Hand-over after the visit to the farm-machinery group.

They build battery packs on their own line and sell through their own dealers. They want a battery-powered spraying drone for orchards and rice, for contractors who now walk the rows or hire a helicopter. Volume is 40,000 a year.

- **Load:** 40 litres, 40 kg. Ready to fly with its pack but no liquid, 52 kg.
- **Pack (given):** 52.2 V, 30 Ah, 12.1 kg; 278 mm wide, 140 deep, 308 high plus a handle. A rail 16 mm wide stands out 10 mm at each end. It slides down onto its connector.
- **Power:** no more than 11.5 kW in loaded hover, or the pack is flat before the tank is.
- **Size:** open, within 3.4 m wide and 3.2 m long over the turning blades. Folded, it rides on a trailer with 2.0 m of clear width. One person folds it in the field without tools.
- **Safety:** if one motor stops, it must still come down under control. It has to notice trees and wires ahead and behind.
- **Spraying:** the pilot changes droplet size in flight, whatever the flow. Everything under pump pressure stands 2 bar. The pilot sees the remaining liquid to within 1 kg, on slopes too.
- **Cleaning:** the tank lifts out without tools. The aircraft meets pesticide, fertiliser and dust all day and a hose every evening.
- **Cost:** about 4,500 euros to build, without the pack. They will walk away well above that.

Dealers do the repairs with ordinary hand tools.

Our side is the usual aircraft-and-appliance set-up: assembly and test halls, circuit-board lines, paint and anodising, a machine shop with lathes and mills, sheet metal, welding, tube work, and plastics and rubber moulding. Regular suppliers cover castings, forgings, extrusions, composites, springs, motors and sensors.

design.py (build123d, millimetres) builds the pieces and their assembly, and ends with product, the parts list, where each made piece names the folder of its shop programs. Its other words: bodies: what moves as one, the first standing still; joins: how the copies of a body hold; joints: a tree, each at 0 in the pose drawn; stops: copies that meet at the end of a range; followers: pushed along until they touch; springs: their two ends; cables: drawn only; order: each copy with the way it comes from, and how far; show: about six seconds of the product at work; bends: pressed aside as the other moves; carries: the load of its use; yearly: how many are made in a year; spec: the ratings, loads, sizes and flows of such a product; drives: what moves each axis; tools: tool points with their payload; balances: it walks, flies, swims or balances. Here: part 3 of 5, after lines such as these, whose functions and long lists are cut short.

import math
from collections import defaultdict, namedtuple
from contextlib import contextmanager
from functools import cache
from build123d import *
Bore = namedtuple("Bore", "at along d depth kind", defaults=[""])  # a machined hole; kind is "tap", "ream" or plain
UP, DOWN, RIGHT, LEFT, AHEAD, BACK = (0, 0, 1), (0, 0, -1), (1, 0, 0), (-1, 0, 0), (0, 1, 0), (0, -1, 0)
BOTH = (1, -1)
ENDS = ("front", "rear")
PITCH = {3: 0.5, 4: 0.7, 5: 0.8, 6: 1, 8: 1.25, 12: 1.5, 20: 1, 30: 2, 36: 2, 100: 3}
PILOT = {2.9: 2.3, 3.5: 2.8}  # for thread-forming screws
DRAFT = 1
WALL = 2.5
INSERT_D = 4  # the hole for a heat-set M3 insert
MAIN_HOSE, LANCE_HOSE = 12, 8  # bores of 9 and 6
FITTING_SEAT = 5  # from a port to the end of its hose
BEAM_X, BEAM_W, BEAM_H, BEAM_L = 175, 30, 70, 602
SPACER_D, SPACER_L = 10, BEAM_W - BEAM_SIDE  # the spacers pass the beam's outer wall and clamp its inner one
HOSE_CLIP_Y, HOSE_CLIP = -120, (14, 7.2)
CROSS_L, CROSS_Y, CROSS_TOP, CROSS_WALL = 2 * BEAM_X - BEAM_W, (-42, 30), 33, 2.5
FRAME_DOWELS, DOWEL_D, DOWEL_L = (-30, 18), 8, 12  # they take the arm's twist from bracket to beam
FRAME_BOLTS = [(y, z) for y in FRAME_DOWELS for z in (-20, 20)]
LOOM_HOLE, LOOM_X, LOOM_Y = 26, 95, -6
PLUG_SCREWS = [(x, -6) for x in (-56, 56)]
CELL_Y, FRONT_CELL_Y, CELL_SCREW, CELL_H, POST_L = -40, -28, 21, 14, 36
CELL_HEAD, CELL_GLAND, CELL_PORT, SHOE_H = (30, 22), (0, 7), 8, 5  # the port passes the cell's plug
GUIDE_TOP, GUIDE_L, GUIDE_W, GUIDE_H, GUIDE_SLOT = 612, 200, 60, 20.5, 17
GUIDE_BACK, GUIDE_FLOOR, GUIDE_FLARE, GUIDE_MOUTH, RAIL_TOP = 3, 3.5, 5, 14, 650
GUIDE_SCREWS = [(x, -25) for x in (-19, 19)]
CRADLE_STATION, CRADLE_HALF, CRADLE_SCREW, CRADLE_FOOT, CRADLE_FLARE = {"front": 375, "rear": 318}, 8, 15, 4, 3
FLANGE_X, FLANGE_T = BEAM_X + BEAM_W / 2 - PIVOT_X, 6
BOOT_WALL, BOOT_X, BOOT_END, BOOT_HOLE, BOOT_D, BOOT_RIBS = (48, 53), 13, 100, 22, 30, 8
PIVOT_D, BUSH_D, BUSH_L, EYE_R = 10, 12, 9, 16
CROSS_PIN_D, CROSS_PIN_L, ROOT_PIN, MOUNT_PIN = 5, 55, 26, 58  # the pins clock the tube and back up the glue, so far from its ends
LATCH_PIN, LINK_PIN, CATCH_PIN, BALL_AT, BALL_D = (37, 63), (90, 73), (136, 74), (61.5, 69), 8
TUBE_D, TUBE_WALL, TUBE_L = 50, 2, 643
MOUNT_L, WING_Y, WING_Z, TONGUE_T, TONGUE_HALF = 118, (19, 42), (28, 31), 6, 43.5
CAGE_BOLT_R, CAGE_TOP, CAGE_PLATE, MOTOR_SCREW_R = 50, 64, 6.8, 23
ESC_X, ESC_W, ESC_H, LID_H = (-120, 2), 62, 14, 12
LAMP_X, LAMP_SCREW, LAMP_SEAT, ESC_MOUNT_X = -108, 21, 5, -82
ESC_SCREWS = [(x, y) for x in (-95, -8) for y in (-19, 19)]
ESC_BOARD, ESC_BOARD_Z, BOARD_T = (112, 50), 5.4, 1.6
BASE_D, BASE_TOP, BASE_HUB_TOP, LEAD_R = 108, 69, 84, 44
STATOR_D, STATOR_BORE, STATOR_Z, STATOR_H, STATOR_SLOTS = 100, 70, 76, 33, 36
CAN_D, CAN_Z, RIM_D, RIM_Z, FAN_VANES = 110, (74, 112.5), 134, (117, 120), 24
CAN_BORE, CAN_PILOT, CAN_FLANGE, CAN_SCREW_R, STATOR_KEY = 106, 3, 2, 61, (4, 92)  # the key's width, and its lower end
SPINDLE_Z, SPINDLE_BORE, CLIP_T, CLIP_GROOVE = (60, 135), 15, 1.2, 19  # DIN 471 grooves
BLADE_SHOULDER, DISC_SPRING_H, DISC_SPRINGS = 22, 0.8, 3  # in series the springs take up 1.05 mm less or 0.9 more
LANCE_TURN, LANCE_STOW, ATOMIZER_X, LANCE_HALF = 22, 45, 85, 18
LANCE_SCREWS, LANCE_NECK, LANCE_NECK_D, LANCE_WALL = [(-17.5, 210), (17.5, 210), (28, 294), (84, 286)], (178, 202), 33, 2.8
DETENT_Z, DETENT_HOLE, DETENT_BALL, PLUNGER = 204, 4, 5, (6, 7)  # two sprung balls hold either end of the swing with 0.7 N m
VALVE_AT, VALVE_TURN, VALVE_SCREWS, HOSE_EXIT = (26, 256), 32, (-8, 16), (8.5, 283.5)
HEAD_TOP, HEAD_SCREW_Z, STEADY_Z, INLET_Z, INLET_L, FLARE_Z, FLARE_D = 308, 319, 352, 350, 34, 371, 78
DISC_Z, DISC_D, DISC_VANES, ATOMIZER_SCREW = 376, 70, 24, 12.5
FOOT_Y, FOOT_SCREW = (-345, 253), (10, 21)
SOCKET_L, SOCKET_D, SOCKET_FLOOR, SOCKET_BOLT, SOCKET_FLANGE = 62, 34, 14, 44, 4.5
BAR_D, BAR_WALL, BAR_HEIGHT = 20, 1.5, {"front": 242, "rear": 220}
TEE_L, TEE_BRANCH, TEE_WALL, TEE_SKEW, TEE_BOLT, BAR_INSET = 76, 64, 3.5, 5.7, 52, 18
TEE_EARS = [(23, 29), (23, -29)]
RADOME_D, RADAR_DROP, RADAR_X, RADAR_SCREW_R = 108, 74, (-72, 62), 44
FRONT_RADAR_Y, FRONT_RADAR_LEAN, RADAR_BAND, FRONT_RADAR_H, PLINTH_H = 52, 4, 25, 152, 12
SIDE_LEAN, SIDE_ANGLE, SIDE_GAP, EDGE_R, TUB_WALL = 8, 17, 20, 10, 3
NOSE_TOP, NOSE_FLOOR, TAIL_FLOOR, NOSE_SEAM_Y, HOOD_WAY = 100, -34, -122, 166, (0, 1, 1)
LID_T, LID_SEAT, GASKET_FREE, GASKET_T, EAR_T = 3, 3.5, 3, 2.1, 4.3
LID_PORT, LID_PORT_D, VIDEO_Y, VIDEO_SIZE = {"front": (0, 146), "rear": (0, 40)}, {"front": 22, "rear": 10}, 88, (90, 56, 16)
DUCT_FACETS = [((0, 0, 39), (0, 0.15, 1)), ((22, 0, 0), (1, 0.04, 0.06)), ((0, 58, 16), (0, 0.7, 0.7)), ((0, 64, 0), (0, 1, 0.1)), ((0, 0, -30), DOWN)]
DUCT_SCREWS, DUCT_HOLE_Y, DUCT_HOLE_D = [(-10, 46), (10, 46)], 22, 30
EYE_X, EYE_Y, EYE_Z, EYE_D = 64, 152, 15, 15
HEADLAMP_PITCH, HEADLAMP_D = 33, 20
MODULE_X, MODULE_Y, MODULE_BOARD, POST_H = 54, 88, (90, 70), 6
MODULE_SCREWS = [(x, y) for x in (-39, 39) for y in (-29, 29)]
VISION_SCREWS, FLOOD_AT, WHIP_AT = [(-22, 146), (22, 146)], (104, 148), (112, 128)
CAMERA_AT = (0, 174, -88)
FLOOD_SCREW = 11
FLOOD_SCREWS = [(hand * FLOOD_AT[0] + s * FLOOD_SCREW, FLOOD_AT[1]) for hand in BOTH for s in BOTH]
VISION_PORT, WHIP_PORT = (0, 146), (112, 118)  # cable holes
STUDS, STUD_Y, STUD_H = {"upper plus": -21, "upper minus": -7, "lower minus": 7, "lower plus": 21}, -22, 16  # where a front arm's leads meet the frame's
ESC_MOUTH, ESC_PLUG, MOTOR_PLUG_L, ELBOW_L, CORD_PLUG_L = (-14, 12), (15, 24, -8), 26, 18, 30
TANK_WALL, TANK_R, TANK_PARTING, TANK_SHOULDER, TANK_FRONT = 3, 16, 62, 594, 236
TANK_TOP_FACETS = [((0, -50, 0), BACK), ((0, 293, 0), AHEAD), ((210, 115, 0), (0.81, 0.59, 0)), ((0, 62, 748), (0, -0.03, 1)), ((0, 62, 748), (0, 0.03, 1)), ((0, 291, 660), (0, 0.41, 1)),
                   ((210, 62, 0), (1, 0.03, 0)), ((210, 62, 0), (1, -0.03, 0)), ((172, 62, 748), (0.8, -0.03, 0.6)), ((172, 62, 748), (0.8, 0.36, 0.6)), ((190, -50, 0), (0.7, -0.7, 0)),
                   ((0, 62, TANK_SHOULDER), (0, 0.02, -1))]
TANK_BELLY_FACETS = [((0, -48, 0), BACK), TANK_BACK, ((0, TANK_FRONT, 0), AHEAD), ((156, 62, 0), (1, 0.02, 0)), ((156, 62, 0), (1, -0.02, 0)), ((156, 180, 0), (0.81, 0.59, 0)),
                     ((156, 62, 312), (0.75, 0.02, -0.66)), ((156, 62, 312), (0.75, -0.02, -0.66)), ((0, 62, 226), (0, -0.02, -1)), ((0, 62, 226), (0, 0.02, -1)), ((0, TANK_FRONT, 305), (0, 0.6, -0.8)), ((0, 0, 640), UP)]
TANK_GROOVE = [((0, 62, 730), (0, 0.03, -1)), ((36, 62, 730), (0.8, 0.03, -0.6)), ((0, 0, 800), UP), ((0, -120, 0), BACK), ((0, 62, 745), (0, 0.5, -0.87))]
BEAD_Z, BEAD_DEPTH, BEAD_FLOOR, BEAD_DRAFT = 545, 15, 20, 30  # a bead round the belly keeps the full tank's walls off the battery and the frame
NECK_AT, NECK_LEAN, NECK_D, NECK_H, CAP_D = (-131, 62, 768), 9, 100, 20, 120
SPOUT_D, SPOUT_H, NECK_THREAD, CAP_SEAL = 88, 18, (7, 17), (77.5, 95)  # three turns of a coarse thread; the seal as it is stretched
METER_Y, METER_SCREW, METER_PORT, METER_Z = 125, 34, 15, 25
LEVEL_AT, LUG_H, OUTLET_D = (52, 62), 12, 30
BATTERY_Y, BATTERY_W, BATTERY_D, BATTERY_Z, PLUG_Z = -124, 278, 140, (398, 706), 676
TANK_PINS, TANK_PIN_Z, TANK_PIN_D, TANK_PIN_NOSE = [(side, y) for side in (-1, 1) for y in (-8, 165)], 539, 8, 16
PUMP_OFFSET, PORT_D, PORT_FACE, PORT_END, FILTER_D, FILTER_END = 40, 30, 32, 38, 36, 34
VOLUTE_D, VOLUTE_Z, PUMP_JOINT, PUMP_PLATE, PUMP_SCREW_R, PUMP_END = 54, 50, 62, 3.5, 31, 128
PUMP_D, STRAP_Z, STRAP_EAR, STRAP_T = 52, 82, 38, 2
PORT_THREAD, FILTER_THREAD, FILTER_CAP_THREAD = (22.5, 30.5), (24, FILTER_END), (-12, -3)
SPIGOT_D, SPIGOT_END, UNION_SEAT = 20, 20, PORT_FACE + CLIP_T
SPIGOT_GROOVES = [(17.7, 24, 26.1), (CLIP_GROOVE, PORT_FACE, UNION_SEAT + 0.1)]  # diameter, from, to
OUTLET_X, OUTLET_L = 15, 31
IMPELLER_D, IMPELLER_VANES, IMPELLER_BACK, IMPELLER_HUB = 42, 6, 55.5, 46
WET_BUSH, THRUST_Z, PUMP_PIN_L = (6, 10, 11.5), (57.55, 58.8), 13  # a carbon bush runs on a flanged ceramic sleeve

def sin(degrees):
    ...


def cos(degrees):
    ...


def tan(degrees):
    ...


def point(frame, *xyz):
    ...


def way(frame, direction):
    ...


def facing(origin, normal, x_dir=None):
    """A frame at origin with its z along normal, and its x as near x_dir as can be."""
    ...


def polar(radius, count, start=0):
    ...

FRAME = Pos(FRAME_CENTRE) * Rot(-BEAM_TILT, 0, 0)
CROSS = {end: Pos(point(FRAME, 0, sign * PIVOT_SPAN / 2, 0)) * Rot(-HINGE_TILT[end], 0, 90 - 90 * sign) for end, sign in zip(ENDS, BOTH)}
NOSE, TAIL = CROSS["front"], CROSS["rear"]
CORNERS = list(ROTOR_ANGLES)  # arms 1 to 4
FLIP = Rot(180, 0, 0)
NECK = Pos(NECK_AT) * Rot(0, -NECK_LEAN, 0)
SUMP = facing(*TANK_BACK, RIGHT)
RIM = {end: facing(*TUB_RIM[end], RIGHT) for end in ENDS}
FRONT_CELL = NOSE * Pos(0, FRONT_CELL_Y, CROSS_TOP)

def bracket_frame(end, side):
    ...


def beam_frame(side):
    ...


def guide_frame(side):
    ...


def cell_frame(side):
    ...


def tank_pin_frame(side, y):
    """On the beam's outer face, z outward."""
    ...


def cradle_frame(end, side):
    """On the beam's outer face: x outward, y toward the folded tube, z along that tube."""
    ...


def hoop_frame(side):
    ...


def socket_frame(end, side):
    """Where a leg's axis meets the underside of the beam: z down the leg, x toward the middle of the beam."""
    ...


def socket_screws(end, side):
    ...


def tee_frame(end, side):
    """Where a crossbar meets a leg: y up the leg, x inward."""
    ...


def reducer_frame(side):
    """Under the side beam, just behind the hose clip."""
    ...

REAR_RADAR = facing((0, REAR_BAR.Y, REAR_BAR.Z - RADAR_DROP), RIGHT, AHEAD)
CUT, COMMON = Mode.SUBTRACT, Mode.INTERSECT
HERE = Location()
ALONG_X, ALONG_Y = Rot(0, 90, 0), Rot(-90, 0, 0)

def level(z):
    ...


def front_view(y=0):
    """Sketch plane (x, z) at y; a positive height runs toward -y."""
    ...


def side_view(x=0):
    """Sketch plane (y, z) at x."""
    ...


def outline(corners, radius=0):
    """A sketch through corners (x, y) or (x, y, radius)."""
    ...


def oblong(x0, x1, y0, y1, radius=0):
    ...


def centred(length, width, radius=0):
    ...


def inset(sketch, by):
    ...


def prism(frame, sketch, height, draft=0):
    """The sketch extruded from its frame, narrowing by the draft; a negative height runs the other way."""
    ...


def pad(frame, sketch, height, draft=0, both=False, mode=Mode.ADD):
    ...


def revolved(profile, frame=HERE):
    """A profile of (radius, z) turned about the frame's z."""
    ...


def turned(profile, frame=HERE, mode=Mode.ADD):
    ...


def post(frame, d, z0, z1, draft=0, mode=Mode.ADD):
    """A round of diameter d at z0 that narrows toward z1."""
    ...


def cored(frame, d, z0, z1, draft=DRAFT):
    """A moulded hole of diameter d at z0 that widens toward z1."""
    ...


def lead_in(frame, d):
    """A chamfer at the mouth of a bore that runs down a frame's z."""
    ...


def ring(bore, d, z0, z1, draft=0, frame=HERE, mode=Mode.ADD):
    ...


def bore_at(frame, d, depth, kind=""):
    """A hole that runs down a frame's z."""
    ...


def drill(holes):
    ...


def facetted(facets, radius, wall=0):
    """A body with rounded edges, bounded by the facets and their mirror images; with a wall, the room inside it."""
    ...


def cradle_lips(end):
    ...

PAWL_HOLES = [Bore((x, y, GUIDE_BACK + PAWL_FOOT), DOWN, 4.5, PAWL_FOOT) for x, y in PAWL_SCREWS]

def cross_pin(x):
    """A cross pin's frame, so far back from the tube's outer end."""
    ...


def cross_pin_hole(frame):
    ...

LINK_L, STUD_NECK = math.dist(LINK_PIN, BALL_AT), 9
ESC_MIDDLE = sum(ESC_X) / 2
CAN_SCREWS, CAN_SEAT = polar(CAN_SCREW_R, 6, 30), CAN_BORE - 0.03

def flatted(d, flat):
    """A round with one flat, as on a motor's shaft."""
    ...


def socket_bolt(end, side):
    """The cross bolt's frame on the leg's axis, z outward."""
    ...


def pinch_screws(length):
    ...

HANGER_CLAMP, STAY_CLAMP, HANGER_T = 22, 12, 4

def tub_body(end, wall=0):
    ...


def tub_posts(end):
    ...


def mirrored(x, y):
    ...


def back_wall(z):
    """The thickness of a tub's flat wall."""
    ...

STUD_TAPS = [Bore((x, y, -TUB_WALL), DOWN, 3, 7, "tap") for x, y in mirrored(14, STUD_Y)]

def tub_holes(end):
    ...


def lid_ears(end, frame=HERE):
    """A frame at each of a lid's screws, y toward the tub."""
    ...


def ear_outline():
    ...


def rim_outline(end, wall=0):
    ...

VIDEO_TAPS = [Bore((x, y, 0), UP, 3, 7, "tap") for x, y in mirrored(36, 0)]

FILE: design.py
def make_tub_lid(end):
    top, plan = GASKET_T + LID_T, rim_outline(end, 1.2)
    with BuildPart() as lid:
        pad(level(GASKET_T), plan, LID_T)
        for edge in rim_outline(end, 7).edges().filter_by(GeomType.LINE).sort_by(Axis.Y)[1:]:  # ribs keep it flat between the screws
            pad(facing(edge.center(), UP, edge % 0) * level(GASKET_T), centred(edge.length - 8, 2), -7, DRAFT)
        for ear in lid_ears(end):
            pad(ear * level(GASKET_T), ear_outline(), LID_T)
            post(ear, 8, GASKET_T, 0, 3)
            turned([(0, 0), (1.7, 0), (1.8, LID_SEAT), (3, LID_SEAT), (3.1, top), (0, top)], ear, CUT)
        post(Pos(LID_PORT[end]), LID_PORT_D[end], GASKET_T, top, mode=CUT)
        for hole in VIDEO_TAPS * (end == "front"):
            cored(Pos(0, VIDEO_Y) * Pos(hole.at), 3.4, GASKET_T, top)
    return lid.part


def make_tub_gasket(end):
    with BuildPart() as gasket:
        pad(HERE, rim_outline(end, 0.8), GASKET_FREE)
        pad(HERE, rim_outline(end, 5.8), GASKET_FREE, mode=CUT)
    return gasket.part


def make_tub(end, machined=True):
    floor = NOSE_FLOOR if end == "front" else TAIL_FLOOR
    top = floor + TUB_WALL + POST_H
    with BuildPart() as tub:
        add(tub_body(end))
        add(tub_body(end, TUB_WALL), mode=CUT)
        for ear in lid_ears(end, RIM[end]):
            upright_ear = prism(facing(ear.position, UP, way(ear, RIGHT)) * level(2), ear_outline(), -10, DRAFT)
            add(upright_ear.split(Plane(ear * level(-EAR_T) * Rot(-2, 0, 0))))
        split(bisect_by=Plane(RIM[end]), keep=Keep.BOTTOM)
        with Locations(tub_posts(end)):
            post(HERE, 7, floor + 1, top, DRAFT)
            cored(HERE, PILOT[2.9] - 0.15, floor + 1.2, top, 0.6)
        if end == "front":
            with Locations([VISION_PORT] + mirrored(*FLOOD_AT) + mirrored(*WHIP_PORT)):
                cored(HERE, 7, floor, floor + TUB_WALL)
            with Locations(VISION_SCREWS + FLOOD_SCREWS + mirrored(*WHIP_AT)):
                cored(HERE, 3.4, floor, floor + TUB_WALL)
        if machined:
            drill(tub_holes(end))
    return tub.part


DUCT_MOUTH = ((0, 0, SIDE_GAP), (0, -cos(SIDE_ANGLE), sin(SIDE_ANGLE)))
DUCT_HOLES = [bore_at(facing(*DUCT_MOUTH), BOOT_HOLE, WALL + 0.5)]


def make_cable_duct(machined=True):
    facets = [DUCT_MOUTH, *DUCT_FACETS]
    with BuildPart() as duct:
        add(facetted(facets, 6))
        add(facetted(facets, 6, WALL).cut(*[revolved([(0, -1), (3.2, -1), (3.6, 40), (0, 40)], Pos(at)) for at in DUCT_SCREWS]), mode=CUT)
        split(bisect_by=Plane.XY)
        with Locations(DUCT_SCREWS):
            cored(HERE, PILOT[2.9] - 0.3, 23.5, 0, 0.55)
        if machined:
            drill(DUCT_HOLES)
    return duct.part


MODULE_H, MODULE_SEAT = 14, 2


def make_module_cover():
    """A finned shield over a board, open on all sides for the plugs."""
    length, width = MODULE_BOARD
    with BuildPart() as cover:
        pad(level(MODULE_H - 2), centred(length, width, 6), 2, 3)
        with GridLocations(7, 0, 9, 1):
            pad(level(MODULE_H), centred(2.2, width - 8), 5, 3)
        with Locations(MODULE_SCREWS):
            turned([(0, 0), (3.4, 0), (4.9, MODULE_SEAT), (5.3, MODULE_H - 2), (0, MODULE_H - 2)])
            turned([(0, 0), (1.6, 0), (1.7, MODULE_SEAT), (3.1, MODULE_SEAT), (3.7, MODULE_H), (0, MODULE_H)], mode=CUT)
    return cover.part


# ---------------------------------------------------------------- tank and pumps

def tank_bead(wall):
    """The room that the bead takes from the belly; with a wall, from the inside."""
    floor, outside, flare = TANK_FRONT - BEAD_DEPTH, TANK_FRONT + BEAD_DEPTH, 2 * BEAD_DEPTH * tan(BEAD_DRAFT)
    flank = [(floor, BEAD_FLOOR / 2, 4), (outside, BEAD_FLOOR / 2 + flare, 0)]
    profile = outline(flank + [(y, -z, r) for y, z, r in flank[::-1]])
    girth = section(facetted(TANK_BELLY_FACETS, TANK_R + BEAD_DEPTH, BEAD_DEPTH), Plane.XY.offset(BEAD_Z), mode=Mode.PRIVATE)
    with BuildPart() as bead:
        sweep(level(BEAD_Z) * side_view() * (inset(profile, -wall) if wall else profile), girth.wire())
    return bead.part


@cache
def tank_body(wall=0):
    seat = (tuple(point(FRAME, 0, 0, BEAM_H / 2 + CELL_H)), tuple(way(FRAME, DOWN)))
    r = SPOUT_D / 2 - wall
    with BuildPart() as body:
        add(facetted([*TANK_TOP_FACETS, seat], TANK_R, wall))
        add(facetted(TANK_BELLY_FACETS, TANK_R, wall))
        fillet(body.edges(Select.NEW), 2 + wall)
        add(tank_bead(wall), mode=CUT)
        fillet(body.edges(Select.NEW), 2 * TANK_WALL - wall)
        add(facetted(TANK_GROOVE, 8, -wall), mode=CUT)
        turned([(0, -80), (r + 20, -80), (r + 13, -wall, 7 - wall), (r, -wall, 1 + wall), (r, SPOUT_H + wall), (0, SPOUT_H + wall)], NECK)
        fillet(body.edges(Select.NEW), 2 + wall)
    return body.part


TANK_HOLES = [bore_at(SUMP, OUTLET_D, TANK_WALL + 2)]


def make_tank():
    with BuildPart() as tank:
        add(tank_body())
        add(tank_body(TANK_WALL), mode=CUT)
        drill(TANK_HOLES)
    return tank.part


STRAINER_LIP, STRAINER_DEPTH, SEAL_T, FILTER_COLLAR, SQUEEZE = 1.9, 50, 2, 1.5, 1.25  # the seals as fitted, and free over fitted
CAP_SEAT, VENT_D = NECK_H + SEAL_T, 10


def minor(d):
    """The radius of an inside thread's crests."""
    return (d - PITCH[d]) / 2


def make_filler_neck():
    """A threaded sleeve, spin-welded over the tank's spout"""
    r, bore = NECK_D / 2, SPOUT_D / 2
    with BuildPart() as neck:
        turned([(bore + 1.2, 0), (r + 0.1, 0), (r - 0.1, NECK_THREAD[1] - 1), (r - 2.3, NECK_THREAD[1]), (r - 2.4, NECK_H), (bore + 0.05, NECK_H), (bore + 0.25, 1)])
    return neck.part


def make_tank_cap(machined=True):
    r, top, mouth = minor(NECK_D), CAP_SEAT + 3, NECK_THREAD[0] + 1
    with BuildPart() as cap:
        turned([(0, CAP_SEAT), (r, CAP_SEAT), (r + 0.15, mouth), (r + 4.2, mouth), (r + 4.4, CAP_SEAT), (CAP_D / 2 - 3.2, CAP_SEAT), (CAP_D / 2 - 2.5, 3), (CAP_D / 2, 3), (CAP_D / 2 - 0.7, top, 3), (0, top)])
        with PolarLocations(0, 12):
            pad(level(3), oblong(CAP_D / 2 - 1.5, CAP_D / 2 + 1.6, -5, 5, 1), 18, 2)
        ring(CAP_SEAL[0] - 4, CAP_SEAL[0] + 0.06, CAP_SEAT, NECK_H - 0.5)  # the seal grips this spigot by 0.75 a side, and comes away with the cap
        ring(30, 35, top, top + 4, 3)
        with PolarLocations(0, 4, 45):
            pad(level(top), oblong(16.5, r + 3, -1.3, 1.3), 4, 3)
        cored(HERE, VENT_D, top, CAP_SEAT)
        if machined:
            post(HERE, NECK_D, *NECK_THREAD, mode=CUT)
    return cap.part


def make_strainer():
    r, lip, depth = SPOUT_D / 2 - TANK_WALL - 0.5, SPOUT_D / 2 - 0.2, STRAINER_DEPTH
    with BuildPart() as strainer:
        turned([(0, -depth), (r - 5, -depth), (r, 0), (lip, 0), (lip, STRAINER_LIP), (r - 1.5, STRAINER_LIP), (r - 6.5, 1.6 - depth), (0, 1.6 - depth)])
        with PolarLocations(0, 20):
            pad(level(-depth), oblong(14, r - 9, -1, 1), 1.6, mode=CUT)
    return strainer.part


def make_tank_lug():
    with BuildPart() as lug:
        turned([(0, 0), (10, 0), (9.9, 3), (4.4, 3, 1), (4.2, LUG_H), (1.42, LUG_H), (1.3, 2), (0, 2)])
    return lug.part


def make_tank_shoe():
    """A flared frame, welded under the tank's shoulder, that drops over a load cell's head"""
    length, width = CELL_HEAD
    flare = 2 * SHOE_H * tan(15) + 0.6
    with BuildPart() as shoe:
        pad(HERE, centred(length + 9, width + 9, 6), -SHOE_H, 3)
        pad(level(-SHOE_H), centred(length + flare, width + flare, 4), SHOE_H, 15, mode=CUT)
    return shoe.part


MANIFOLD_HOLES = [Bore((PORT_FACE, 0, 0), LEFT, SPIGOT_D + 0.1, 2 * PORT_FACE, "ream")]


def make_manifold(machined=True):
    """A cross welded to the sump: z runs from the tank to the filter cap, and a pump plugs into each side."""
    r = FILTER_D / 2
    with BuildPart() as manifold:
        turned([(0, -PUMP_OFFSET), (r + 0.2, -PUMP_OFFSET), (r + 0.6, 0), (r + 0.35, FILTER_THREAD[0] - 3), (r, FILTER_THREAD[0] - 3), (r, FILTER_END), (0, FILTER_END)], Rot(0, 0, 90))
        port = [(PORT_D / 2, PORT_THREAD[1]), (minor(PORT_D) - 0.3, PORT_THREAD[1]), (minor(PORT_D) - 0.3, PORT_FACE), (0, PORT_FACE)]
        turned([(r, -z) for r, z in port[::-1]] + port, ALONG_X)
        turned([(0, -PUMP_OFFSET), (OUTLET_D / 2, -PUMP_OFFSET), (OUTLET_D / 2 - 0.4, 0), (OUTLET_D / 2, FILTER_END), (0, FILTER_END)], Rot(0, 0, 90), CUT)
        for s in BOTH:
            cored(ALONG_X, SPIGOT_D - 1, 0, s * PORT_END, 0.55)
            lead_in(facing((s * PORT_FACE, 0, 0), (s, 0, 0)), SPIGOT_D + 0.1)
        if machined:
            drill(MANIFOLD_HOLES)
    return manifold.part


def make_filter_cap(machined=True):
    r, mouth = minor(FILTER_D), FILTER_CAP_THREAD[0]
    with BuildPart() as cap:
        turned([(0, 0), (r, 0), (r + 0.12, mouth), (r + 4, mouth), (r + 3.7, 3, 2), (0, 3)])
        with PolarLocations(0, 8):
            pad(level(mouth), oblong(r + 2.5, r + 7.5, -2, 2, 1.2), 13, 2)
        if machined:
            post(HERE, FILTER_D, *FILTER_CAP_THREAD, mode=CUT)
    return cap.part


def make_union_nut(machined=True):
    r, mouth, top = minor(PORT_D), PORT_THREAD[0], UNION_SEAT + 3
    with BuildPart() as nut:
        turned([(SPIGOT_D / 2 + 0.2, UNION_SEAT), (r, UNION_SEAT), (r + 0.12, mouth), (r + 4.2, mouth), (r + 3.9, top, 1.5), (SPIGOT_D / 2 + 0.3, top)])
        with PolarLocations(0, 12):
            pad(level(mouth), oblong(r + 3, r + 7, -1.8, 1.8, 1), top - mouth - 2, 2)
        if machined:
            post(HERE, PORT_D, *PORT_THREAD, mode=CUT)
    return nut.part


PUMP_OUTLET = Pos(OUTLET_X, 0, VOLUTE_Z) * ALONG_Y
OUTLET_HOLE = [bore_at(PUMP_OUTLET * level(OUTLET_L), MAIN_HOSE, 10, "tap")]

def make_pump_head(machined=True):
    r = VOLUTE_D / 2
    with BuildPart() as head:
        turned([(0, SPIGOT_END), (SPIGOT_D / 2 - 0.7, SPIGOT_END), (SPIGOT_D / 2 - 0.12, SPIGOT_END + 1), (SPIGOT_D / 2 + 0.05, PORT_END), (r - 0.2, PORT_END, 3), (r, VOLUTE_Z), (r - 0.2, PUMP_JOINT), (0, PUMP_JOINT)], Rot(0, 0, 225))
        post(PUMP_OUTLET, 17, 0, OUTLET_L)
        with PolarLocations(PUMP_SCREW_R, 4):
            pad(level(VOLUTE_Z), oblong(-6, 0, -1.6, 1.6), PUMP_JOINT - VOLUTE_Z, DRAFT)
            post(HERE, 7, VOLUTE_Z, PUMP_JOINT, DRAFT)
            cored(HERE, PILOT[2.9] - 0.2, VOLUTE_Z, PUMP_JOINT, 0.55)
        turned([(0, SPIGOT_END), (6.7, SPIGOT_END), (7, PORT_END + 3), (r - 4, PORT_END + 3, 1), (r - 3.7, PUMP_JOINT), (0, PUMP_JOINT)], Rot(0, 0, 225), CUT)
        cored(PUMP_OUTLET, 10.1, 5, OUTLET_L, 0.55)
        if machined:
            for d, z0, z1 in SPIGOT_GROOVES:
                ring(d, PORT_D, z0, z1, mode=CUT)
            drill(OUTLET_HOLE)
    return head.part


def eared(d):
    """The pump's round flange with its four ears."""
    with BuildSketch() as flange:
        Circle(d / 2)
        with PolarLocations(PUMP_SCREW_R - 3, 4):
            RectangleRounded(14, 8, 3.5)
    return flange.face()


PUMP_PIN_HOLE = [Bore((0, 0, THRUST_Z[1]), UP, 3, 8, "tap")]


def make_pump_wall(machined=True):
    """It parts the wet side from the motor; the magnets pull through it."""
    with BuildPart() as wall:
        pad(level(PUMP_JOINT), eared(VOLUTE_D + 2), PUMP_PLATE, DRAFT)
        ring(47.4, 51.6, PUMP_JOINT, PUMP_JOINT + 1.15, mode=CUT)  # for an O-ring 48 x 1.5
        post(HERE, 8, PUMP_JOINT, THRUST_Z[1], 2)
        post(level(PUMP_JOINT), 7.5, PUMP_PLATE, PUMP_PLATE + 4.8, 5)
        cored(HERE, 2.1, PUMP_JOINT + 5, THRUST_Z[1], 0.6)
        with PolarLocations(PUMP_SCREW_R, 4):
            cored(HERE, 3.2, PUMP_JOINT, PUMP_JOINT + PUMP_PLATE)
        if machined:
            drill(PUMP_PIN_HOLE + [hole._replace(d=2.5, depth=hole.depth + 1) for hole in PUMP_PIN_HOLE])
    return wall.part


IMPELLER_HOLES = [Bore((0, 0, IMPELLER_HUB), UP, WET_BUSH[1], WET_BUSH[2], "ream")]


def make_impeller(machined=True):
    with BuildPart() as impeller:
        post(HERE, IMPELLER_D, IMPELLER_BACK, IMPELLER_BACK - 2, 2)
        post(HERE, 14.6, IMPELLER_BACK, IMPELLER_HUB, DRAFT)
        post(HERE, 13.9, IMPELLER_BACK, IMPELLER_BACK + 1.5, DRAFT)  # centres the magnet
        with PolarLocations(14.5, IMPELLER_VANES):
            pad(level(IMPELLER_BACK - 2) * Rot(0, 0, -30), centred(12, 1.8), -10.5, DRAFT)
        for z in (IMPELLER_HUB, IMPELLER_BACK + 1.5):
            cored(HERE, WET_BUSH[1] - 0.7, IMPELLER_BACK, z)
        if machined:
            drill(IMPELLER_HOLES)
    return impeller.part


def make_pump_guard():
    plan = outline([(-31, -31), (31, -31), (31, 20), (14, 44), (-14, 44), (-31, 20)], 10)
    with BuildPart() as guard:
        pad(HERE, plan, 9, 3)
        pad(level(9), inset(plan, 3), -6, 3, mode=CUT)
        with Locations(mirrored(16, 0)):
            cored(HERE, 3.4, 0, 3)
    return guard.part


# ---------------------------------------------------------------- bought parts

def hex_socket(top, flats, depth):
    with BuildSketch() as hexagon:
        RegularPolygon(flats / 2, 6, major_radius=False)
    pad(level(top), hexagon.face(), -depth, mode=CUT)


def make_cap_screw(d, length):
    """ISO 4762"""
    head, key = {3: (5.5, 2.5), 4: (7, 3), 5: (8.5, 4), 6: (10, 5)}[d]
    with BuildPart() as screw:
        turned([(0, d), (head / 2, d), (head / 2, 0), (d / 2, 0), (d / 2, -length), (0, -length)])
        hex_socket(d, key, 0.55 * d)
    return screw.part


def make_tapping_screw(d, length):
    r, top = 0.95 * d, 0.83 * d
    with BuildPart() as screw:
        turned([(0, top), (0.65 * r, top), (r, 0.55 * top), (r, 0), (d / 2, 0), (d / 2, 0.8 * d - length), (0.1 * d, -length), (0, -length)])
        with PolarLocations(0, 2, angular_range=180):
            pad(level(top), centred(d, 0.22 * d), -top / 2, mode=CUT)
    return screw.part


def make_shoulder_screw(d, length, thread, thread_length, head, height):
    with BuildPart() as screw:
        turned([(0, height), (head / 2 - 0.6, height), (head / 2, height - 0.6), (head / 2, 0), (d / 2 - 0.01, 0), (d / 2 - 0.01, -length), (thread / 2, -length),
                (thread / 2, -length - thread_length), (0, -length - thread_length)])
        hex_socket(height, d / 2, 0.6 * height)
    return screw.part


def make_lock_nut(d):
    """ISO 10511"""
    flats, body, height = {3: (5.5, 2.4, 4), 4: (7, 3.2, 5), 5: (8, 4.7, 6.2), 8: (13, 6.8, 9.2)}[d]
    with BuildPart() as nut:
        with BuildSketch():
            RegularPolygon(flats / 2, 6, major_radius=False)
        extrude(amount=body)
        post(HERE, 0.94 * flats, body, height, 18)
        post(HERE, d, 0, height, mode=CUT)
    return nut.part


def make_thin_nut():
    """ISO 4035 M5"""
    with BuildPart() as nut:
        with BuildSketch():
            RegularPolygon(4, 6, major_radius=False)
            Circle(2.5, mode=CUT)
        extrude(amount=2.7)
    return nut.part


def make_ball_stud():
    """DIN 71803 C 8, M5"""
    with BuildPart() as stud:
        with BuildSketch():
            RegularPolygon(3.5, 6, major_radius=False)
        extrude(amount=2)
        turned([(0, -10), (2.5, -10), (2.5, 2), (2, 3), (2, STUD_NECK), (0, STUD_NECK)])
        with Locations((0, 0, STUD_NECK)):
            Sphere(BALL_D / 2)
    return stud.part


def make_set_screw():
    """ISO 4029 M4 x 5, from its tip"""
    with BuildPart() as screw:
        turned([(0, 0), (1.1, 0), (2, 0.9), (2, 5), (0, 5)])
        hex_socket(5, 2, 2)
    return screw.part


def make_detent_sleeve():
    d, length = PLUNGER
    with BuildPart() as sleeve:
        post(HERE, d, 0, length)
        post(HERE, DETENT_BALL + 0.1, 0, DETENT_BALL + 0.2, mode=CUT)
    return sleeve.part


def make_detent_ball():
    with BuildPart() as ball:
        Sphere(DETENT_BALL / 2)
    return ball.part


def make_arm_tube():
    """x runs along it, from its outer end."""
    with BuildPart() as tube:
        ring(TUBE_D - 2 * TUBE_WALL, TUBE_D, -TUBE_L, 0, frame=ALONG_X)
        drill([cross_pin_hole(cross_pin(x)) for x in (MOUNT_PIN, TUBE_L - ROOT_PIN)])
    return tube.part


def make_ring(bore, d, height):
    """Washers, seals, bushes, bearing rings, ring magnets and the coil springs' room."""
    with BuildPart() as part:
        with BuildSketch():
            Circle(d / 2)
            Circle(bore / 2, mode=CUT)
        extrude(amount=height)
    return part.part


def make_pin(d, length):
    with BuildPart() as pin:
        post(HERE, d, 0, length)
        chamfer(pin.edges().filter_by(GeomType.CIRCLE), 0.3)
    return pin.part


def make_spring_pin(d, length):
    """ISO 8752, as it sits in its hole"""
    with BuildPart() as pin:
        add(make_pin(d, length))
        post(HERE, 0.6 * d, 0, length, mode=CUT)
        pad(HERE, oblong(0, d, -0.06 * d, 0.06 * d), length, mode=CUT)
    return pin.part


def make_disc_spring():
    """Three DIN 2093 C 20 in series, each pressed from its free 1.15 mm: 225 N"""
    h = DISC_SPRING_H
    with BuildPart() as stack:
        for k in range(DISC_SPRINGS):
            turned([(9.8, -h / 2), (10, -h / 2), (10, 0.5 - h / 2), (5.3, h / 2), (5.1, h / 2), (5.1, h / 2 - 0.5)], level((k + 0.5) * h) * Rot(180 * k, 0, 0))
    return stack.part


def make_insert():
    with BuildPart() as insert:
        ring(3, INSERT_D, 0, -3)
    return insert.part


def make_hose_clip():
    reach, height = HOSE_CLIP
    with BuildPart() as clip:
        post(level(height) * ALONG_Y, 2 * height, -5, 5)
        pad(HERE, outline([(0, -5), (reach + 5, -5, 4), (reach + 5, 5, 4), (0, 5)]), 2.4)
        post(level(height) * ALONG_Y, MAIN_HOSE, -5, 5, mode=CUT)
        post(Pos(reach, 0), 4.4, 0, 3, mode=CUT)
    return clip.part


def make_hose_reducer():
    with BuildPart() as reducer:
        turned([(MAIN_HOSE / 2, -16), (7.5, -16), (7.5, 2), (5.5, 2), (5.5, 14), (LANCE_HOSE / 2, 14), (LANCE_HOSE / 2, 2), (2.75, 2), (4, -2), (MAIN_HOSE / 2, -2)])
    return reducer.part


def make_tank_pin():
    """Its head stops on the beam, and two balls lock it behind the sleeve until its button is pressed."""
    r, end = TANK_PIN_D / 2, BEAM_W + TANK_PIN_NOSE
    with BuildPart() as pin:
        turned([(0, 15), (4, 15), (4, 11), (9, 11), (9, 0), (r, 0), (r, 1 - end), (r - 1, -end), (0, -end)])
        with Locations([(0, s * (r - 0.8), -BEAM_W - 1.7) for s in BOTH]):
            Sphere(1.6)
    return pin.part


def make_pivot_bush():
    with BuildPart() as bush:
        turned([(PIVOT_D / 2, 1), (9, 1), (9, 0), (BUSH_D / 2, 0), (BUSH_D / 2, 1 - BUSH_L), (PIVOT_D / 2, 1 - BUSH_L)])
    return bush.part


def make_circlip():
    """DIN 471, 20 x 1.2"""
    with BuildPart() as clip:
        with BuildSketch():
            with Locations((0, 0.5)):
                Circle(11.6)
            with Locations((0, -9.5)):
                Rectangle(11.6, 6)
            Circle(CLIP_GROOVE / 2, mode=CUT)
            with Locations((0, -10)):
                Rectangle(3.6, 10, mode=CUT)
        extrude(amount=CLIP_T)
    return clip.part


def make_stator():
    with BuildPart() as stator:
        with BuildSketch(Plane.XY.offset(STATOR_Z)):
            Circle(STATOR_D / 2)
            Circle(STATOR_BORE / 2, mode=CUT)
            with PolarLocations(STATOR_D / 2, STATOR_SLOTS, 180 / STATOR_SLOTS):
                Rectangle(5, 1.8, mode=CUT)
        extrude(amount=STATOR_H)
        width, foot = STATOR_KEY
        pad(level(foot), oblong(STATOR_BORE / 2 - 2.5, STATOR_BORE / 2 + 1, -width / 2, width / 2), STATOR_Z + STATOR_H - foot)
        with PolarLocations(43.5, STATOR_SLOTS):
            pad(level(STATOR_Z - 4), centred(9, 6), STATOR_H + 7)  # coils
    return stator.part


def make_magnet_can():
    (bottom, top), r = CAN_Z, CAN_BORE / 2
    with BuildPart() as can:
        turned([(r, bottom), (CAN_D / 2, bottom), (CAN_D / 2, top - CAN_FLANGE), (RIM_D / 2, top - CAN_FLANGE), (RIM_D / 2, top), (r, top), (r, STATOR_Z + STATOR_H),
                (STATOR_D / 2 + 0.5, STATOR_Z + STATOR_H), (STATOR_D / 2 + 0.5, STATOR_Z), (r, STATOR_Z)])
        drill([Bore((x, y, top), DOWN, 3.4, CAN_FLANGE) for x, y in CAN_SCREWS])
    return can.part


def make_grommet(bore, hole, wall):
    r, lip = hole / 2, hole / 2 + 1.3
    with BuildPart() as grommet:
        turned([(bore / 2, 1.5), (lip - 0.5, 1.5), (lip, 0), (r, 0), (r, -wall), (lip - 0.4, -wall), (r - 0.2, -wall - 1.5), (bore / 2, -wall - 1.5)])
    return grommet.part


def make_cable_seal(hole, wall, ways=(), hand=1):
    """A slit rubber bung that closes round each cable (u, v, diameter)"""
    with BuildPart() as seal:
        add(make_grommet(0, hole, wall))
        for u, v, d in ways:
            post(Pos(hand * u, v), d, 2, -wall - 2, mode=CUT)
    return seal.part


def make_port_seal(port, ways, hand=1):
    _, z, d = port
    return make_cable_seal(d, back_wall(z - d / 2), ways, hand)


def make_stud_block():
    with BuildPart() as block:
        pad(Pos(0, STUD_Y, -TUB_WALL), centred(54, 18, 2), -9)
        with Locations([(x, STUD_Y, -TUB_WALL) for x in STUDS.values()]):
            turned([(0, 0), (4.5, 0), (4.5, 2 - STUD_H), (2.5, 2 - STUD_H), (2.5, -STUD_H), (0, -STUD_H)])
        with GridLocations(14, 0, 3, 1):
            pad(Pos(0, STUD_Y, -TUB_WALL), centred(1.5, 18), -STUD_H)
        drill(STUD_TAPS)
    return block.part


def make_controller_connector():
    (back, half), (end, width, under) = ESC_MOUTH, ESC_PLUG
    with BuildPart() as connector:
        pad(level(-LID_H), oblong(back + 0.03, ESC_X[1] + 3, 0.03 - half, half - 0.03, 2), LID_H - 1, 2)
        pad(side_view(ESC_X[1] + 0.3), oblong(-width, width, under, ESC_H - 2, 1.5), end - ESC_X[1] - 0.3)
    return connector.part


def make_motor_connector():
    with BuildPart() as connector:
        add(make_grommet(0, 11, BASE_TOP - CAGE_TOP))
        turned([(0, 0), (8, 0), (8, 15), (7, 15), (7, MOTOR_PLUG_L, 1), (0, MOTOR_PLUG_L)])
    return connector.part


def make_hose_elbow():
    with BuildPart() as elbow:
        Sphere(6.8)
        for leg in (HERE, facing((0, 0, 0), LEFT)):
            post(leg, 13, 0, ELBOW_L)
        for leg in (HERE, facing((0, 0, 0), LEFT)):
            turned([(0, 0), (3, 0), (3, FITTING_SEAT), (LANCE_HOSE / 2, FITTING_SEAT), (LANCE_HOSE / 2, ELBOW_L), (0, ELBOW_L)], leg, CUT)
        Sphere(3.3, mode=CUT)
    return elbow.part


def make_video_link():
    length, width, height = VIDEO_SIZE
    with BuildPart() as link:
        pad(HERE, centred(length, width, 4), height)
        with GridLocations(7, 0, 12, 1):
            pad(level(height), centred(2, width - 4), 10)
        drill(VIDEO_TAPS)
    return link.part


def make_hose_fitting(d):
    """For a hose of diameter d, with a thread of the same size."""
    r = d / 2
    with BuildPart() as fitting:
        with BuildSketch():
            RegularPolygon(r + 2.5, 6, major_radius=False)
        extrude(amount=5)
        turned([(0, -9), (r, -9), (r, 5), (r + 3, 5), (r + 3, 16, 1.5), (0, 16)])
        turned([(0, -9), (0.7 * r, -9), (0.7 * r, FITTING_SEAT), (r, FITTING_SEAT), (r + 0.3, 16), (0, 16)], mode=CUT)
    return fitting.part


def make_thermal_pad():
    with BuildPart() as sheet:
        pad(HERE, centred(24, 44), -3.4)
    return sheet.part


def make_hall_sensor():
    with BuildPart() as sensor:
        turned([(0, 2), (3.2, 2), (3.2, 0), (2.5, 0), (2.5, -6), (0, -6)])
    return sensor.part


def tapped(spots, d, depth, z=0, direction=UP):
    return [Bore((x, y, z), direction, d, depth, "tap") for x, y in spots]


VALVE_TAPS = [Bore((0, LANCE_WALL - LANCE_HALF, z), AHEAD, 3, 7, "tap") for z in VALVE_SCREWS]


def make_valve():
    with BuildPart() as valve:
        pad(level(-16), centred(24, 2 * (LANCE_HALF - LANCE_WALL), 4), 40)
        post(HERE, 7, -24, -16)
        post(facing((0, 0, 14), LEFT), 7, 0, 20)
        drill(VALVE_TAPS)
    return valve.part


ATOMIZER_TAPS = tapped([(0, s * ATOMIZER_SCREW) for s in BOTH], 3, 7, HEAD_TOP + 3)
SHAFT_TAPS = tapped([(0, 0)], 3, 8, DISC_Z, DOWN)


def make_atomizer_motor():
    with BuildPart() as motor:
        post(HERE, 35.5, HEAD_TOP + 3, HEAD_TOP + 52)
        post(HERE, 6.1, HEAD_TOP + 14, HEAD_TOP + 52, mode=CUT)
        drill(ATOMIZER_TAPS)
    return motor.part


def make_atomizer_shaft():
    with BuildPart() as shaft:
        post(HERE, 6, HEAD_TOP + 14.1, DISC_Z - 5)
        pad(level(DISC_Z), flatted(6, 2.5), -5)
        drill(SHAFT_TAPS)
    return shaft.part


RADAR_TAPS = tapped(polar(RADAR_SCREW_R, 3, 30), 4, 9)


def make_front_radar_base():
    with BuildPart() as base:
        post(HERE, RADOME_D + 2, 0, RADAR_BAND)
        drill(RADAR_TAPS)
    return base.part


def make_front_radome():
    with BuildPart() as dome:
        turned([(0, RADAR_BAND), (RADOME_D / 2 + 0.5, RADAR_BAND), (RADOME_D / 2 - 2, FRONT_RADAR_H, 6), (0, FRONT_RADAR_H + 2)])
    return dome.part


REAR_RADAR_TAPS = tapped(polar(RADAR_SCREW_R, 3, 30), 4, 8, RADAR_X[0])


def make_rear_radar_base():
    z, r = RADAR_X[0], RADOME_D / 2
    with BuildPart() as base:
        turned([(0, z - 33), (35, z - 33, 2), (36, z), (r + 1, z), (r + 1, z + 5), (r, z + 5), (r, z + 7), (r + 1, z + 7), (r + 1, z + 10), (0, z + 10)])
        pad(level(z - 33), oblong(-14, 14, 10, 30, 5), -10)
        post(Pos(0, 20), 13, z - 43, z - 58, 5)  # plug
        drill(REAR_RADAR_TAPS)
    return base.part


def make_rear_radome():
    z0, z1 = RADAR_X
    with BuildPart() as dome:
        turned([(0, z0 + 10), (RADOME_D / 2, z0 + 10), (RADOME_D / 2 - 1, z1, 5), (7, z1), (7, z1 + 12), (0, z1 + 12)])
    return dome.part


def make_eye_camera():
    with BuildPart() as camera:
        turned([(0, 0.5), (4, 0.5), (5, 2), (EYE_D / 2, 2), (EYE_D / 2, 0), (6, 0), (6, -9), (0, -9)])
    return camera.part


def make_headlamp():
    with BuildPart() as lamp:
        pad(HERE, centred(HEADLAMP_PITCH + 28, 27, 13), 2, 15)
        with Locations(mirrored(HEADLAMP_PITCH / 2, 0)):
            post(HERE, 14, -12, 0)
            post(HERE, HEADLAMP_D, 1, 2, mode=CUT)
    return lamp.part


def make_headlamp_lens():
    with BuildPart() as lens:
        turned([(0, 1), (HEADLAMP_D / 2, 1), (HEADLAMP_D / 2, 2.5), (5, 4.5, 8), (0, 4.5)])
    return lens.part


UNDER_TAP = tapped([(0, 0)], 3, 7, 0, DOWN)
FLOOD_TAPS = tapped(mirrored(FLOOD_SCREW, 0), 3, 7, 0, DOWN)
VISION_TAPS = tapped(VISION_SCREWS, 3, 7, NOSE_FLOOR, DOWN)


def make_flood_lamp():
    with BuildPart() as lamp:
        pad(side_view(), outline([(-8, 0), (9, 0), (10, -9), (36, -9, 2), (33, -22, 4), (-8, -18, 3)]), 18, both=True)
        drill(FLOOD_TAPS)
    return lamp.part


def make_whip_antenna():
    with BuildPart() as whip:
        turned([(0, 0), (6, 0), (6, -16), (4.5, -20), (4, -104, 3), (0, -104)])
        pad(HERE, oblong(-7, 7, -16, 7, 5), -4)
        drill(UNDER_TAP)
    return whip.part


def make_vision_unit():
    """The downward camera pair, with the yoke and motor of the pilot camera."""
    _, y, z = CAMERA_AT
    with BuildPart() as unit:
        pad(level(NOSE_FLOOR), oblong(-38, 38, 138, 180, 4), -12)
        pad(level(NOSE_FLOOR - 5), oblong(-72, 72, 168, 188, 6), -14)
        with Locations(mirrored(60, 178)):
            post(HERE, 13, NOSE_FLOOR - 19, NOSE_FLOOR - 22)
        pad(side_view(19), oblong(y - 13, y + 13, z - 14, NOSE_FLOOR - 14, 11), 15)
        pad(side_view(-19), oblong(y - 9, y + 9, z - 10, NOSE_FLOOR - 14, 7), -4)
        post(Pos(CAMERA_AT) * ALONG_X, 6.1, -22, 28, mode=CUT)
        drill(VISION_TAPS)
    return unit.part


def make_pilot_camera():
    with BuildPart() as camera:
        pad(side_view(), centred(30, 30, 9), 18.8, both=True)
        turned([(0, 0), (13, 0), (13, 21), (10, 21), (8, 18), (0, 19)], ALONG_Y)
        post(ALONG_X, 6, -21.9, 27.9)
    return camera.part


ANTENNA_TAPS = tapped([(0, -11), (0, 11)], 3, 7)


def make_satellite_antenna():
    with BuildPart() as antenna:
        turned([(0, 0), (22, 0), (21, 16, 2), (17, 19), (16, 46, 4), (0, 47)])
        drill(ANTENNA_TAPS)
    return antenna.part


CELL_TAP = tapped([(0, 0)], 4, 8, CELL_H, DOWN)


def make_load_cell():
    with BuildPart() as cell:
        pad(HERE, centred(2 * CELL_SCREW + 12, 22, 3), 4)
        pad(HERE, centred(*CELL_HEAD, 3), CELL_H)
        post(Pos(CELL_GLAND), CELL_PORT - 0.4, 0, -6)
        with Locations(mirrored(CELL_SCREW, 0)):
            Hole(2.25)
        drill(CELL_TAP)
    return cell.part


def plug_frame():
    """The top of the battery socket, level, seen from the tail's frame."""
    at = point(TAIL, 0, PLUG_SCREWS[0][1], CROSS_TOP)
    return TAIL.inverse() * Pos(0, at.Y, PLUG_Z)


def make_battery_socket():
    with BuildPart() as socket:
        pad(plug_frame(), centred(96, 34, 4), -40)
        split(bisect_by=Plane.XY.offset(CROSS_TOP))
        pad(Pos(0, PLUG_SCREWS[0][1], CROSS_TOP), centred(124, 24, 5), 4)
        for k in range(-3, 4):
            pad(plug_frame() * Pos(11 * k, 0) * front_view(), outline([(-1, 0), (1, 0), (1, 12), (0.3, 14), (-0.3, 14), (-1, 12)]), 10, both=True)  # three blades a pole, and the signal tongue
        drill([Bore((x, y, CROSS_TOP), UP, 4.5, 4) for x, y in PLUG_SCREWS])
    return socket.part


def make_battery():
    bottom, top = BATTERY_Z
    plug = (TAIL * plug_frame()).position.Y - BATTERY_Y
    with BuildPart() as battery:
        pad(level(bottom), centred(BATTERY_W, BATTERY_D, 14), top - bottom)
        chamfer(battery.edges().group_by(Axis.Z)[0] + battery.edges().group_by(Axis.Z)[-1], 5)
        foot = GUIDE_TOP - GUIDE_L + GUIDE_FLOOR + 0.17
        pad(level(foot), centred(BATTERY_W + 20, GUIDE_SLOT - 1), RAIL_TOP - foot)  # rails
        pad(level(PLUG_Z + 1), oblong(-56, 56, plug - 20, 0, 8), top - PLUG_Z - 7)
        with Locations([(11 * k, plug) for k in range(-3, 4)]):
            pad(level(PLUG_Z), centred(5, 24), 16, 2, mode=CUT)  # the sprung contacts in these slots take up the guides' play
        with Locations([(0, s * BATTERY_D / 2, bottom + 24 + 22 * k) for s in BOTH for k in range(6)]):
            Box(BATTERY_W - 50, 5, 12, mode=CUT)  # cooling ribs
        pad(level(top), centred(150, 80, 12), -22, 10, mode=CUT)
        pad(front_view(), outline([(-90, top - 2), (-70, top + 20, 10), (70, top + 20, 10), (90, top - 2), (70, top - 2), (62, top + 7), (-62, top + 7), (-70, top - 2)]), 12, both=True)  # handle
        post(Pos(108, -30), 16, top, top + 1.5)  # power button
    return battery.part


def make_flow_meter():
    with BuildPart() as meter:
        pad(HERE, centred(2 * METER_SCREW + 12, 16, 4), 4)
        pad(HERE, centred(58, 30, 3), 32)
        for s in BOTH:
            post(Pos(s * METER_PORT, 0, METER_Z) * ALONG_Y, 10, 0, -19)
            post(Pos(0, 9, METER_Z) * ALONG_X, 10, 0, s * 31)
        with Locations(mirrored(METER_SCREW, 0)):
            Hole(1.9)
    return meter.part


def make_level_sensor():
    with BuildPart() as sensor:
        pad(HERE, oblong(-7, 34, -9, 9, 4), 4)
        post(Pos(23, 0), 18, 0, -LUG_H)
        Hole(1.9)
    return sensor.part


PUMP_FACE = PUMP_JOINT + PUMP_PLATE
PUMP_TAPS = tapped(mirrored(16, 0), 3, 7, PUMP_END, DOWN)


def make_pump_motor():
    with BuildPart() as motor:
        pad(level(PUMP_FACE), eared(VOLUTE_D + 2), 3)
        turned([(0, PUMP_FACE), (27.5, PUMP_FACE), (27.5, 74), (PUMP_D / 2, 74), (PUMP_D / 2, 102), (25, 102), (25, PUMP_END, 2), (0, PUMP_END)])
        turned([(0, PUMP_FACE), (20, PUMP_FACE), (20, PUMP_FACE + 10), (3.05, PUMP_FACE + 10), (3.05, 115), (0, 115)], mode=CUT)
        with PolarLocations(PUMP_SCREW_R, 4):
            post(HERE, 3.2, PUMP_FACE, PUMP_FACE + 3, mode=CUT)
        with PolarLocations(PUMP_D / 2, 4, 45), Locations(level(97) * ALONG_X):  # the heads of the shell's own screws
            post(HERE, 5.5, -1.5, 1, mode=CUT)
            ring(1.8, 4.5, -1.5, -0.2)
        drill(PUMP_TAPS)
    return motor.part


def make_pump_rotor():
    with BuildPart() as rotor:
        turned([(0, PUMP_FACE + 5.5), (7, PUMP_FACE + 5.5), (7, PUMP_FACE + 0.4), (18, PUMP_FACE + 0.4), (18, PUMP_FACE + 8), (3, PUMP_FACE + 8), (3, 114.9), (0, 114.9)])
    return rotor.part


def make_pump_sleeve():
    r, (face, back) = WET_BUSH[0] / 2 - 0.02, THRUST_Z
    with BuildPart() as sleeve:
        turned([(2, back - PUMP_PIN_L), (r, back - PUMP_PIN_L), (r, face), (5.5, face), (5.5, back), (2, back)])
    return sleeve.part


def make_pump_strap():
    """A P-clip round the motor. Its ears lie on z = 0, with the screw at the origin."""
    with BuildPart() as strap:
        hoop = Pos(0, -STRAP_EAR, PUMP_D / 2 + STRAP_T) * ALONG_X
        post(hoop, PUMP_D + 2 * STRAP_T, -7.5, 7.5)
        pad(HERE, outline([(-7.5, -STRAP_EAR), (7.5, -STRAP_EAR), (7.5, 7, 5), (-7.5, 7, 5)]), 2 * STRAP_T)
        post(hoop, PUMP_D, -8, 8, mode=CUT)
        post(HERE, 4.2, 0, 2 * STRAP_T, mode=CUT)
    return strap.part


def make_outlet_filter():
    """A mesh sleeve on a closed end plate. Only its collar fills the bore, so that liquid leaves it all round."""
    with BuildPart() as sleeve:
        turned([(9.7, -62), (14.5, -62), (14.5, -59), (10.5, -59), (10.5, 0), (16.8, 0), (16.8, FILTER_COLLAR), (0, FILTER_COLLAR), (0, 0), (9.7, 0)])
    return sleeve.part


def make_o_ring(bore, cord):
    with BuildPart() as seal:
        Torus((bore + cord) / 2, cord / 2)
    return seal.part


# ---------------------------------------------------------------- where each copy sits, in the order of assembly

PLACES, BODIES = defaultdict(list), defaultdict(list, frame=[])
JOINS, JOINTS, STOPS, FOLLOWERS, DRIVES, SPRINGS, BENDS, BENCHES = [], [], [], [], [], [], [], [[]]
SCREW_TRAVEL = 8


def place(piece, frame, body="frame", **joins):
    """Notes a copy and its joins (press=other copy, and so on), and gives its name."""
    PLACES[piece].append(frame)
    name = f"{piece}-{len(PLACES[piece])}"
    BODIES[body].append(name)
    JOINS.extend([name, other, kind] for kind, other in joins.items())
    return name


def step(names, direction, travel, **more):
    straight = {"from": direction.normalized(), "travel": travel} if BENCHES[-1] and travel else {}
    BENCHES[-1].append({"put": names, **straight, **more})


def put(piece, frame, direction=UP, travel=40, body="frame", **joins):
    """Places a copy that comes from a direction in its own frame."""
    name = place(piece, frame, body, **joins)
    step([name], way(frame, direction), travel)
    return name


def screws(piece, frames, body="frame"):
    return [put(piece, frame, UP, float(piece.split("x")[-1]) + SCREW_TRAVEL, body) for frame in frames]


def bolts(piece, frames, grip, body="frame"):
    for frame in frames:
        screws(piece, [frame * level(grip / 2)], body)
        put(f"Lock nut {piece.split()[1][:2]}", frame * level(-grip / 2) * FLIP, UP, 12, body)


@contextmanager
def bench(name, direction=UP, travel=0, **more):
    """What is put inside this block is built aside, and then fitted as one."""
    BENCHES.append([])
    yield
    steps = BENCHES.pop()
    BENCHES[-1].append({"group": name, "steps": steps})
    step([f"@{name}"], Vector(direction), travel, **more)


def hinge(name, on, frame, **more):
    JOINTS.append({"name": name, "type": "hinge", "on": on, "moves": name, "at": frame.position, "axis": way(frame, UP), **more})


def drive(joint, by, rated, peak, rpm):
    DRIVES.append({"joint": joint, "by": by, "rated": rated, "peak": peak, "speed": 6 * rpm})


def named(side):
    return "right" if side > 0 else "left"


def build_frame():
    """The fore-and-aft loom is drawn through each beam and cross member before they are screwed together."""
    for side in (-1, 1):
        with bench(f"{named(side)} beam", RIGHT, 30):
            beam = put(f"Side beam {named(side)}", beam_frame(side))
            for pin in [spot for spot in TANK_PINS if spot[0] == side]:
                put("Tank pin sleeve", tank_pin_frame(*pin) * level(-BEAM_W), glue=beam)
            for end in ENDS:
                put("Loom grommet", bracket_frame(end, side) * facing((FLANGE_X - BEAM_W, LOOM_Y, 0), LEFT), UP, 14, snap=beam)
            put("Battery guide", guide_frame(side))
            screws("Screw M4x8", [guide_frame(side) * Pos(x, y, GUIDE_BACK) for x, y in GUIDE_SCREWS])
            if side > 0:
                put("Battery latch", guide_frame(side))
                screws("Screw M4x12", [guide_frame(side) * Pos(hole.at) for hole in PAWL_HOLES])
        for end in ENDS * (side < 0):
            member = put(f"Cross member {end}", CROSS[end], RIGHT if end == "front" else LEFT, 30)
            for hand in BOTH:
                put("Loom grommet", CROSS[end] * facing((hand * LOOM_X, CROSS_Y[1], 0), AHEAD), UP, 14, snap=member)
    for end, side in CORNERS:
        bracket, cradle = bracket_frame(end, side), cradle_frame(end, side)
        for y, z in FRAME_BOLTS:
            put("Frame spacer", bracket * Pos(FLANGE_X - SPACER_L, y, z) * ALONG_X)
        name = put(f"Hinge bracket {end}", bracket, RIGHT, 30)
        for y in FRAME_DOWELS:
            put("Frame dowel", bracket * Pos(FLANGE_X + FLANGE_T - DOWEL_L, y, 0) * ALONG_X, UP, 20, press=name)
        screws("Screw M6x50", [bracket * Pos(FLANGE_X + FLANGE_T, y, z) * ALONG_X for y, z in FRAME_BOLTS])
        fork = put(f"Cradle {end} arm", cradle, RIGHT, 20)
        for x, y in cradle_lips(end):
            lip = put("Cradle lip", cradle * Pos(x, y, -CRADLE_HALF), UP, 20, glue=fork)
            BENDS.append([lip, f"Arm tube-{CORNERS.index((end, side)) + 1}"])
        screws("Screw M4x10", [cradle * Pos(CRADLE_FOOT, 0, s * CRADLE_SCREW) * ALONG_X for s in BOTH])
    for side in BOTH:
        clip = beam_frame(side) * facing((0, HOSE_CLIP_Y, -BEAM_H / 2), DOWN, (-side, 0, 0))
        put("Hose clip", clip * Pos(-HOSE_CLIP[0], 0), UP, 10)
        screws("Screw M4x10", [clip * level(2.4)])
        put("Hose reducer", reducer_frame(side), UP, 20)
        for s in BOTH:
            put("Beam cap", beam_frame(side) * facing((0, s * BEAM_L / 2, 0), (0, s, 0), RIGHT), UP, 10, glue=f"Side beam {named(side)}-1")
    for cell, screw in ((cell_frame(1), "Screw M4x12"), (cell_frame(-1), "Screw M4x12"), (FRONT_CELL, "Screw M4x10")):
        put("Load cell", cell)
        screws(screw, [cell * Pos(s * CELL_SCREW, 0, 4) for s in BOTH])
    put("Weighing post", FRONT_CELL)
    screws("Screw M4x10", [FRONT_CELL * level(CELL_H + 4)])


def build_landing_gear():
    for side in BOTH:
        with bench(f"skid {named(side)}", Vector(0.3 * side, 0, -1), 150):
            hoop = put("Skid hoop", hoop_frame(side))
            for end in ENDS:
                put(f"Leg socket {end} {named(side)}", socket_frame(end, side), DOWN, 60)
            bolts("Screw M5x45", [socket_bolt(end, side) for end in ENDS], SOCKET_D + 0.6)
        screws("Screw M5x12", [screw for end in ENDS for screw in socket_screws(end, side)])
        for y in FOOT_Y:
            halves = [hoop_frame(side) * Pos(y, 0) * Rot(0, turn, 0) for turn in (0, 180)]
            for half in halves:
                put("Foot half", half, UP, 25, clamp=hoop)
            screws("Tapping screw 2.9x13", [half * Pos(*FOOT_SCREW, 3) for half in halves])
    for end in ENDS:
        tee = tee_frame(end, 1)
        bar = facing((0, tee.position.Y, tee.position.Z), way(tee, UP), RIGHT)
        if end == "front":
            name = put("Crossbar front", bar)
        else:
            with bench("rear crossbar", BACK, 120):
                name = put("Crossbar rear", bar)
                build_rear_radar(name)
        for side, hoop in zip(BOTH, ("Skid hoop-1", "Skid hoop-2")):
            tee = tee_frame(end, side)
            for piece, direction in (("Tee half", UP), ("Tee half mirrored", DOWN)):
                put(piece, tee, direction, 25, clamp=hoop)
            bolts("Screw M4x12", [tee * Pos(at) for at in TEE_EARS], 2 * TEE_WALL)
            bolts("Screw M4x35", [tee * Rot(0, 0, TEE_SKEW) * Pos(TEE_BOLT, 0)], BAR_D + 2 * TEE_WALL + 1)


def build_rear_radar(bar):
    hanger, stay = REAR_RADAR * level(RADAR_X[0]) * Rot(0, 180, 0), REAR_RADAR * level(RADAR_X[1])
    put("Radar hanger", hanger, UP, 130, clamp=bar)
    step([place("Rear radar base", REAR_RADAR), place("Rear radome", REAR_RADAR)], Vector(RIGHT), 70)
    screws("Screw M4x10", [hanger * Pos(x, y, HANGER_T) for x, y in polar(RADAR_SCREW_R, 3, 30)])
    put("Radar stay", stay, UP, 130, clamp=bar)
    for frame, length in ((hanger, HANGER_CLAMP), (stay, STAY_CLAMP)):
        for y, z in pinch_screws(length):
            bolts("Screw M3x16", [frame * facing((0, y, z), LEFT)], 11 - 2 * (z - 3) * tan(0.6))


def build_controller(name, esc, arm):
    """Lid, connector and window are bedded in silicone adhesive, which seals the case."""
    with bench(name, way(esc, UP), 40):
        case = put("Controller case", esc, body=arm)
        put("Thermal pad", esc * Pos(-40, 0, ESC_H - WALL), DOWN, 20, arm, glue=case)
        put("Controller board", esc * Pos(ESC_MIDDLE, 0, ESC_BOARD_Z), DOWN, 20, arm)
        lid = put("Controller lid", esc, DOWN, 20, arm, glue=case)
        put("Controller connector", esc, DOWN, 30, arm, glue=lid)
        screws("Tapping screw 2.9x9.5", [esc * Pos(x, y, ESC_BOARD_Z - 3) * FLIP for x, y in ESC_SCREWS], arm)
        put("Lamp window", esc * Pos(LAMP_X, 0, ESC_H), UP, 20, arm, glue=case)
        screws("Tapping screw 2.9x9.5", [esc * Pos(LAMP_X, s * LAMP_SCREW, ESC_H + LAMP_SEAT) for s in BOTH], arm)
    screws("Screw M4x10", [esc * facing((ESC_MOUNT_X, s * WING_Z[1], -LID_H / 2), (0, s, 0)) for s in BOTH], arm)
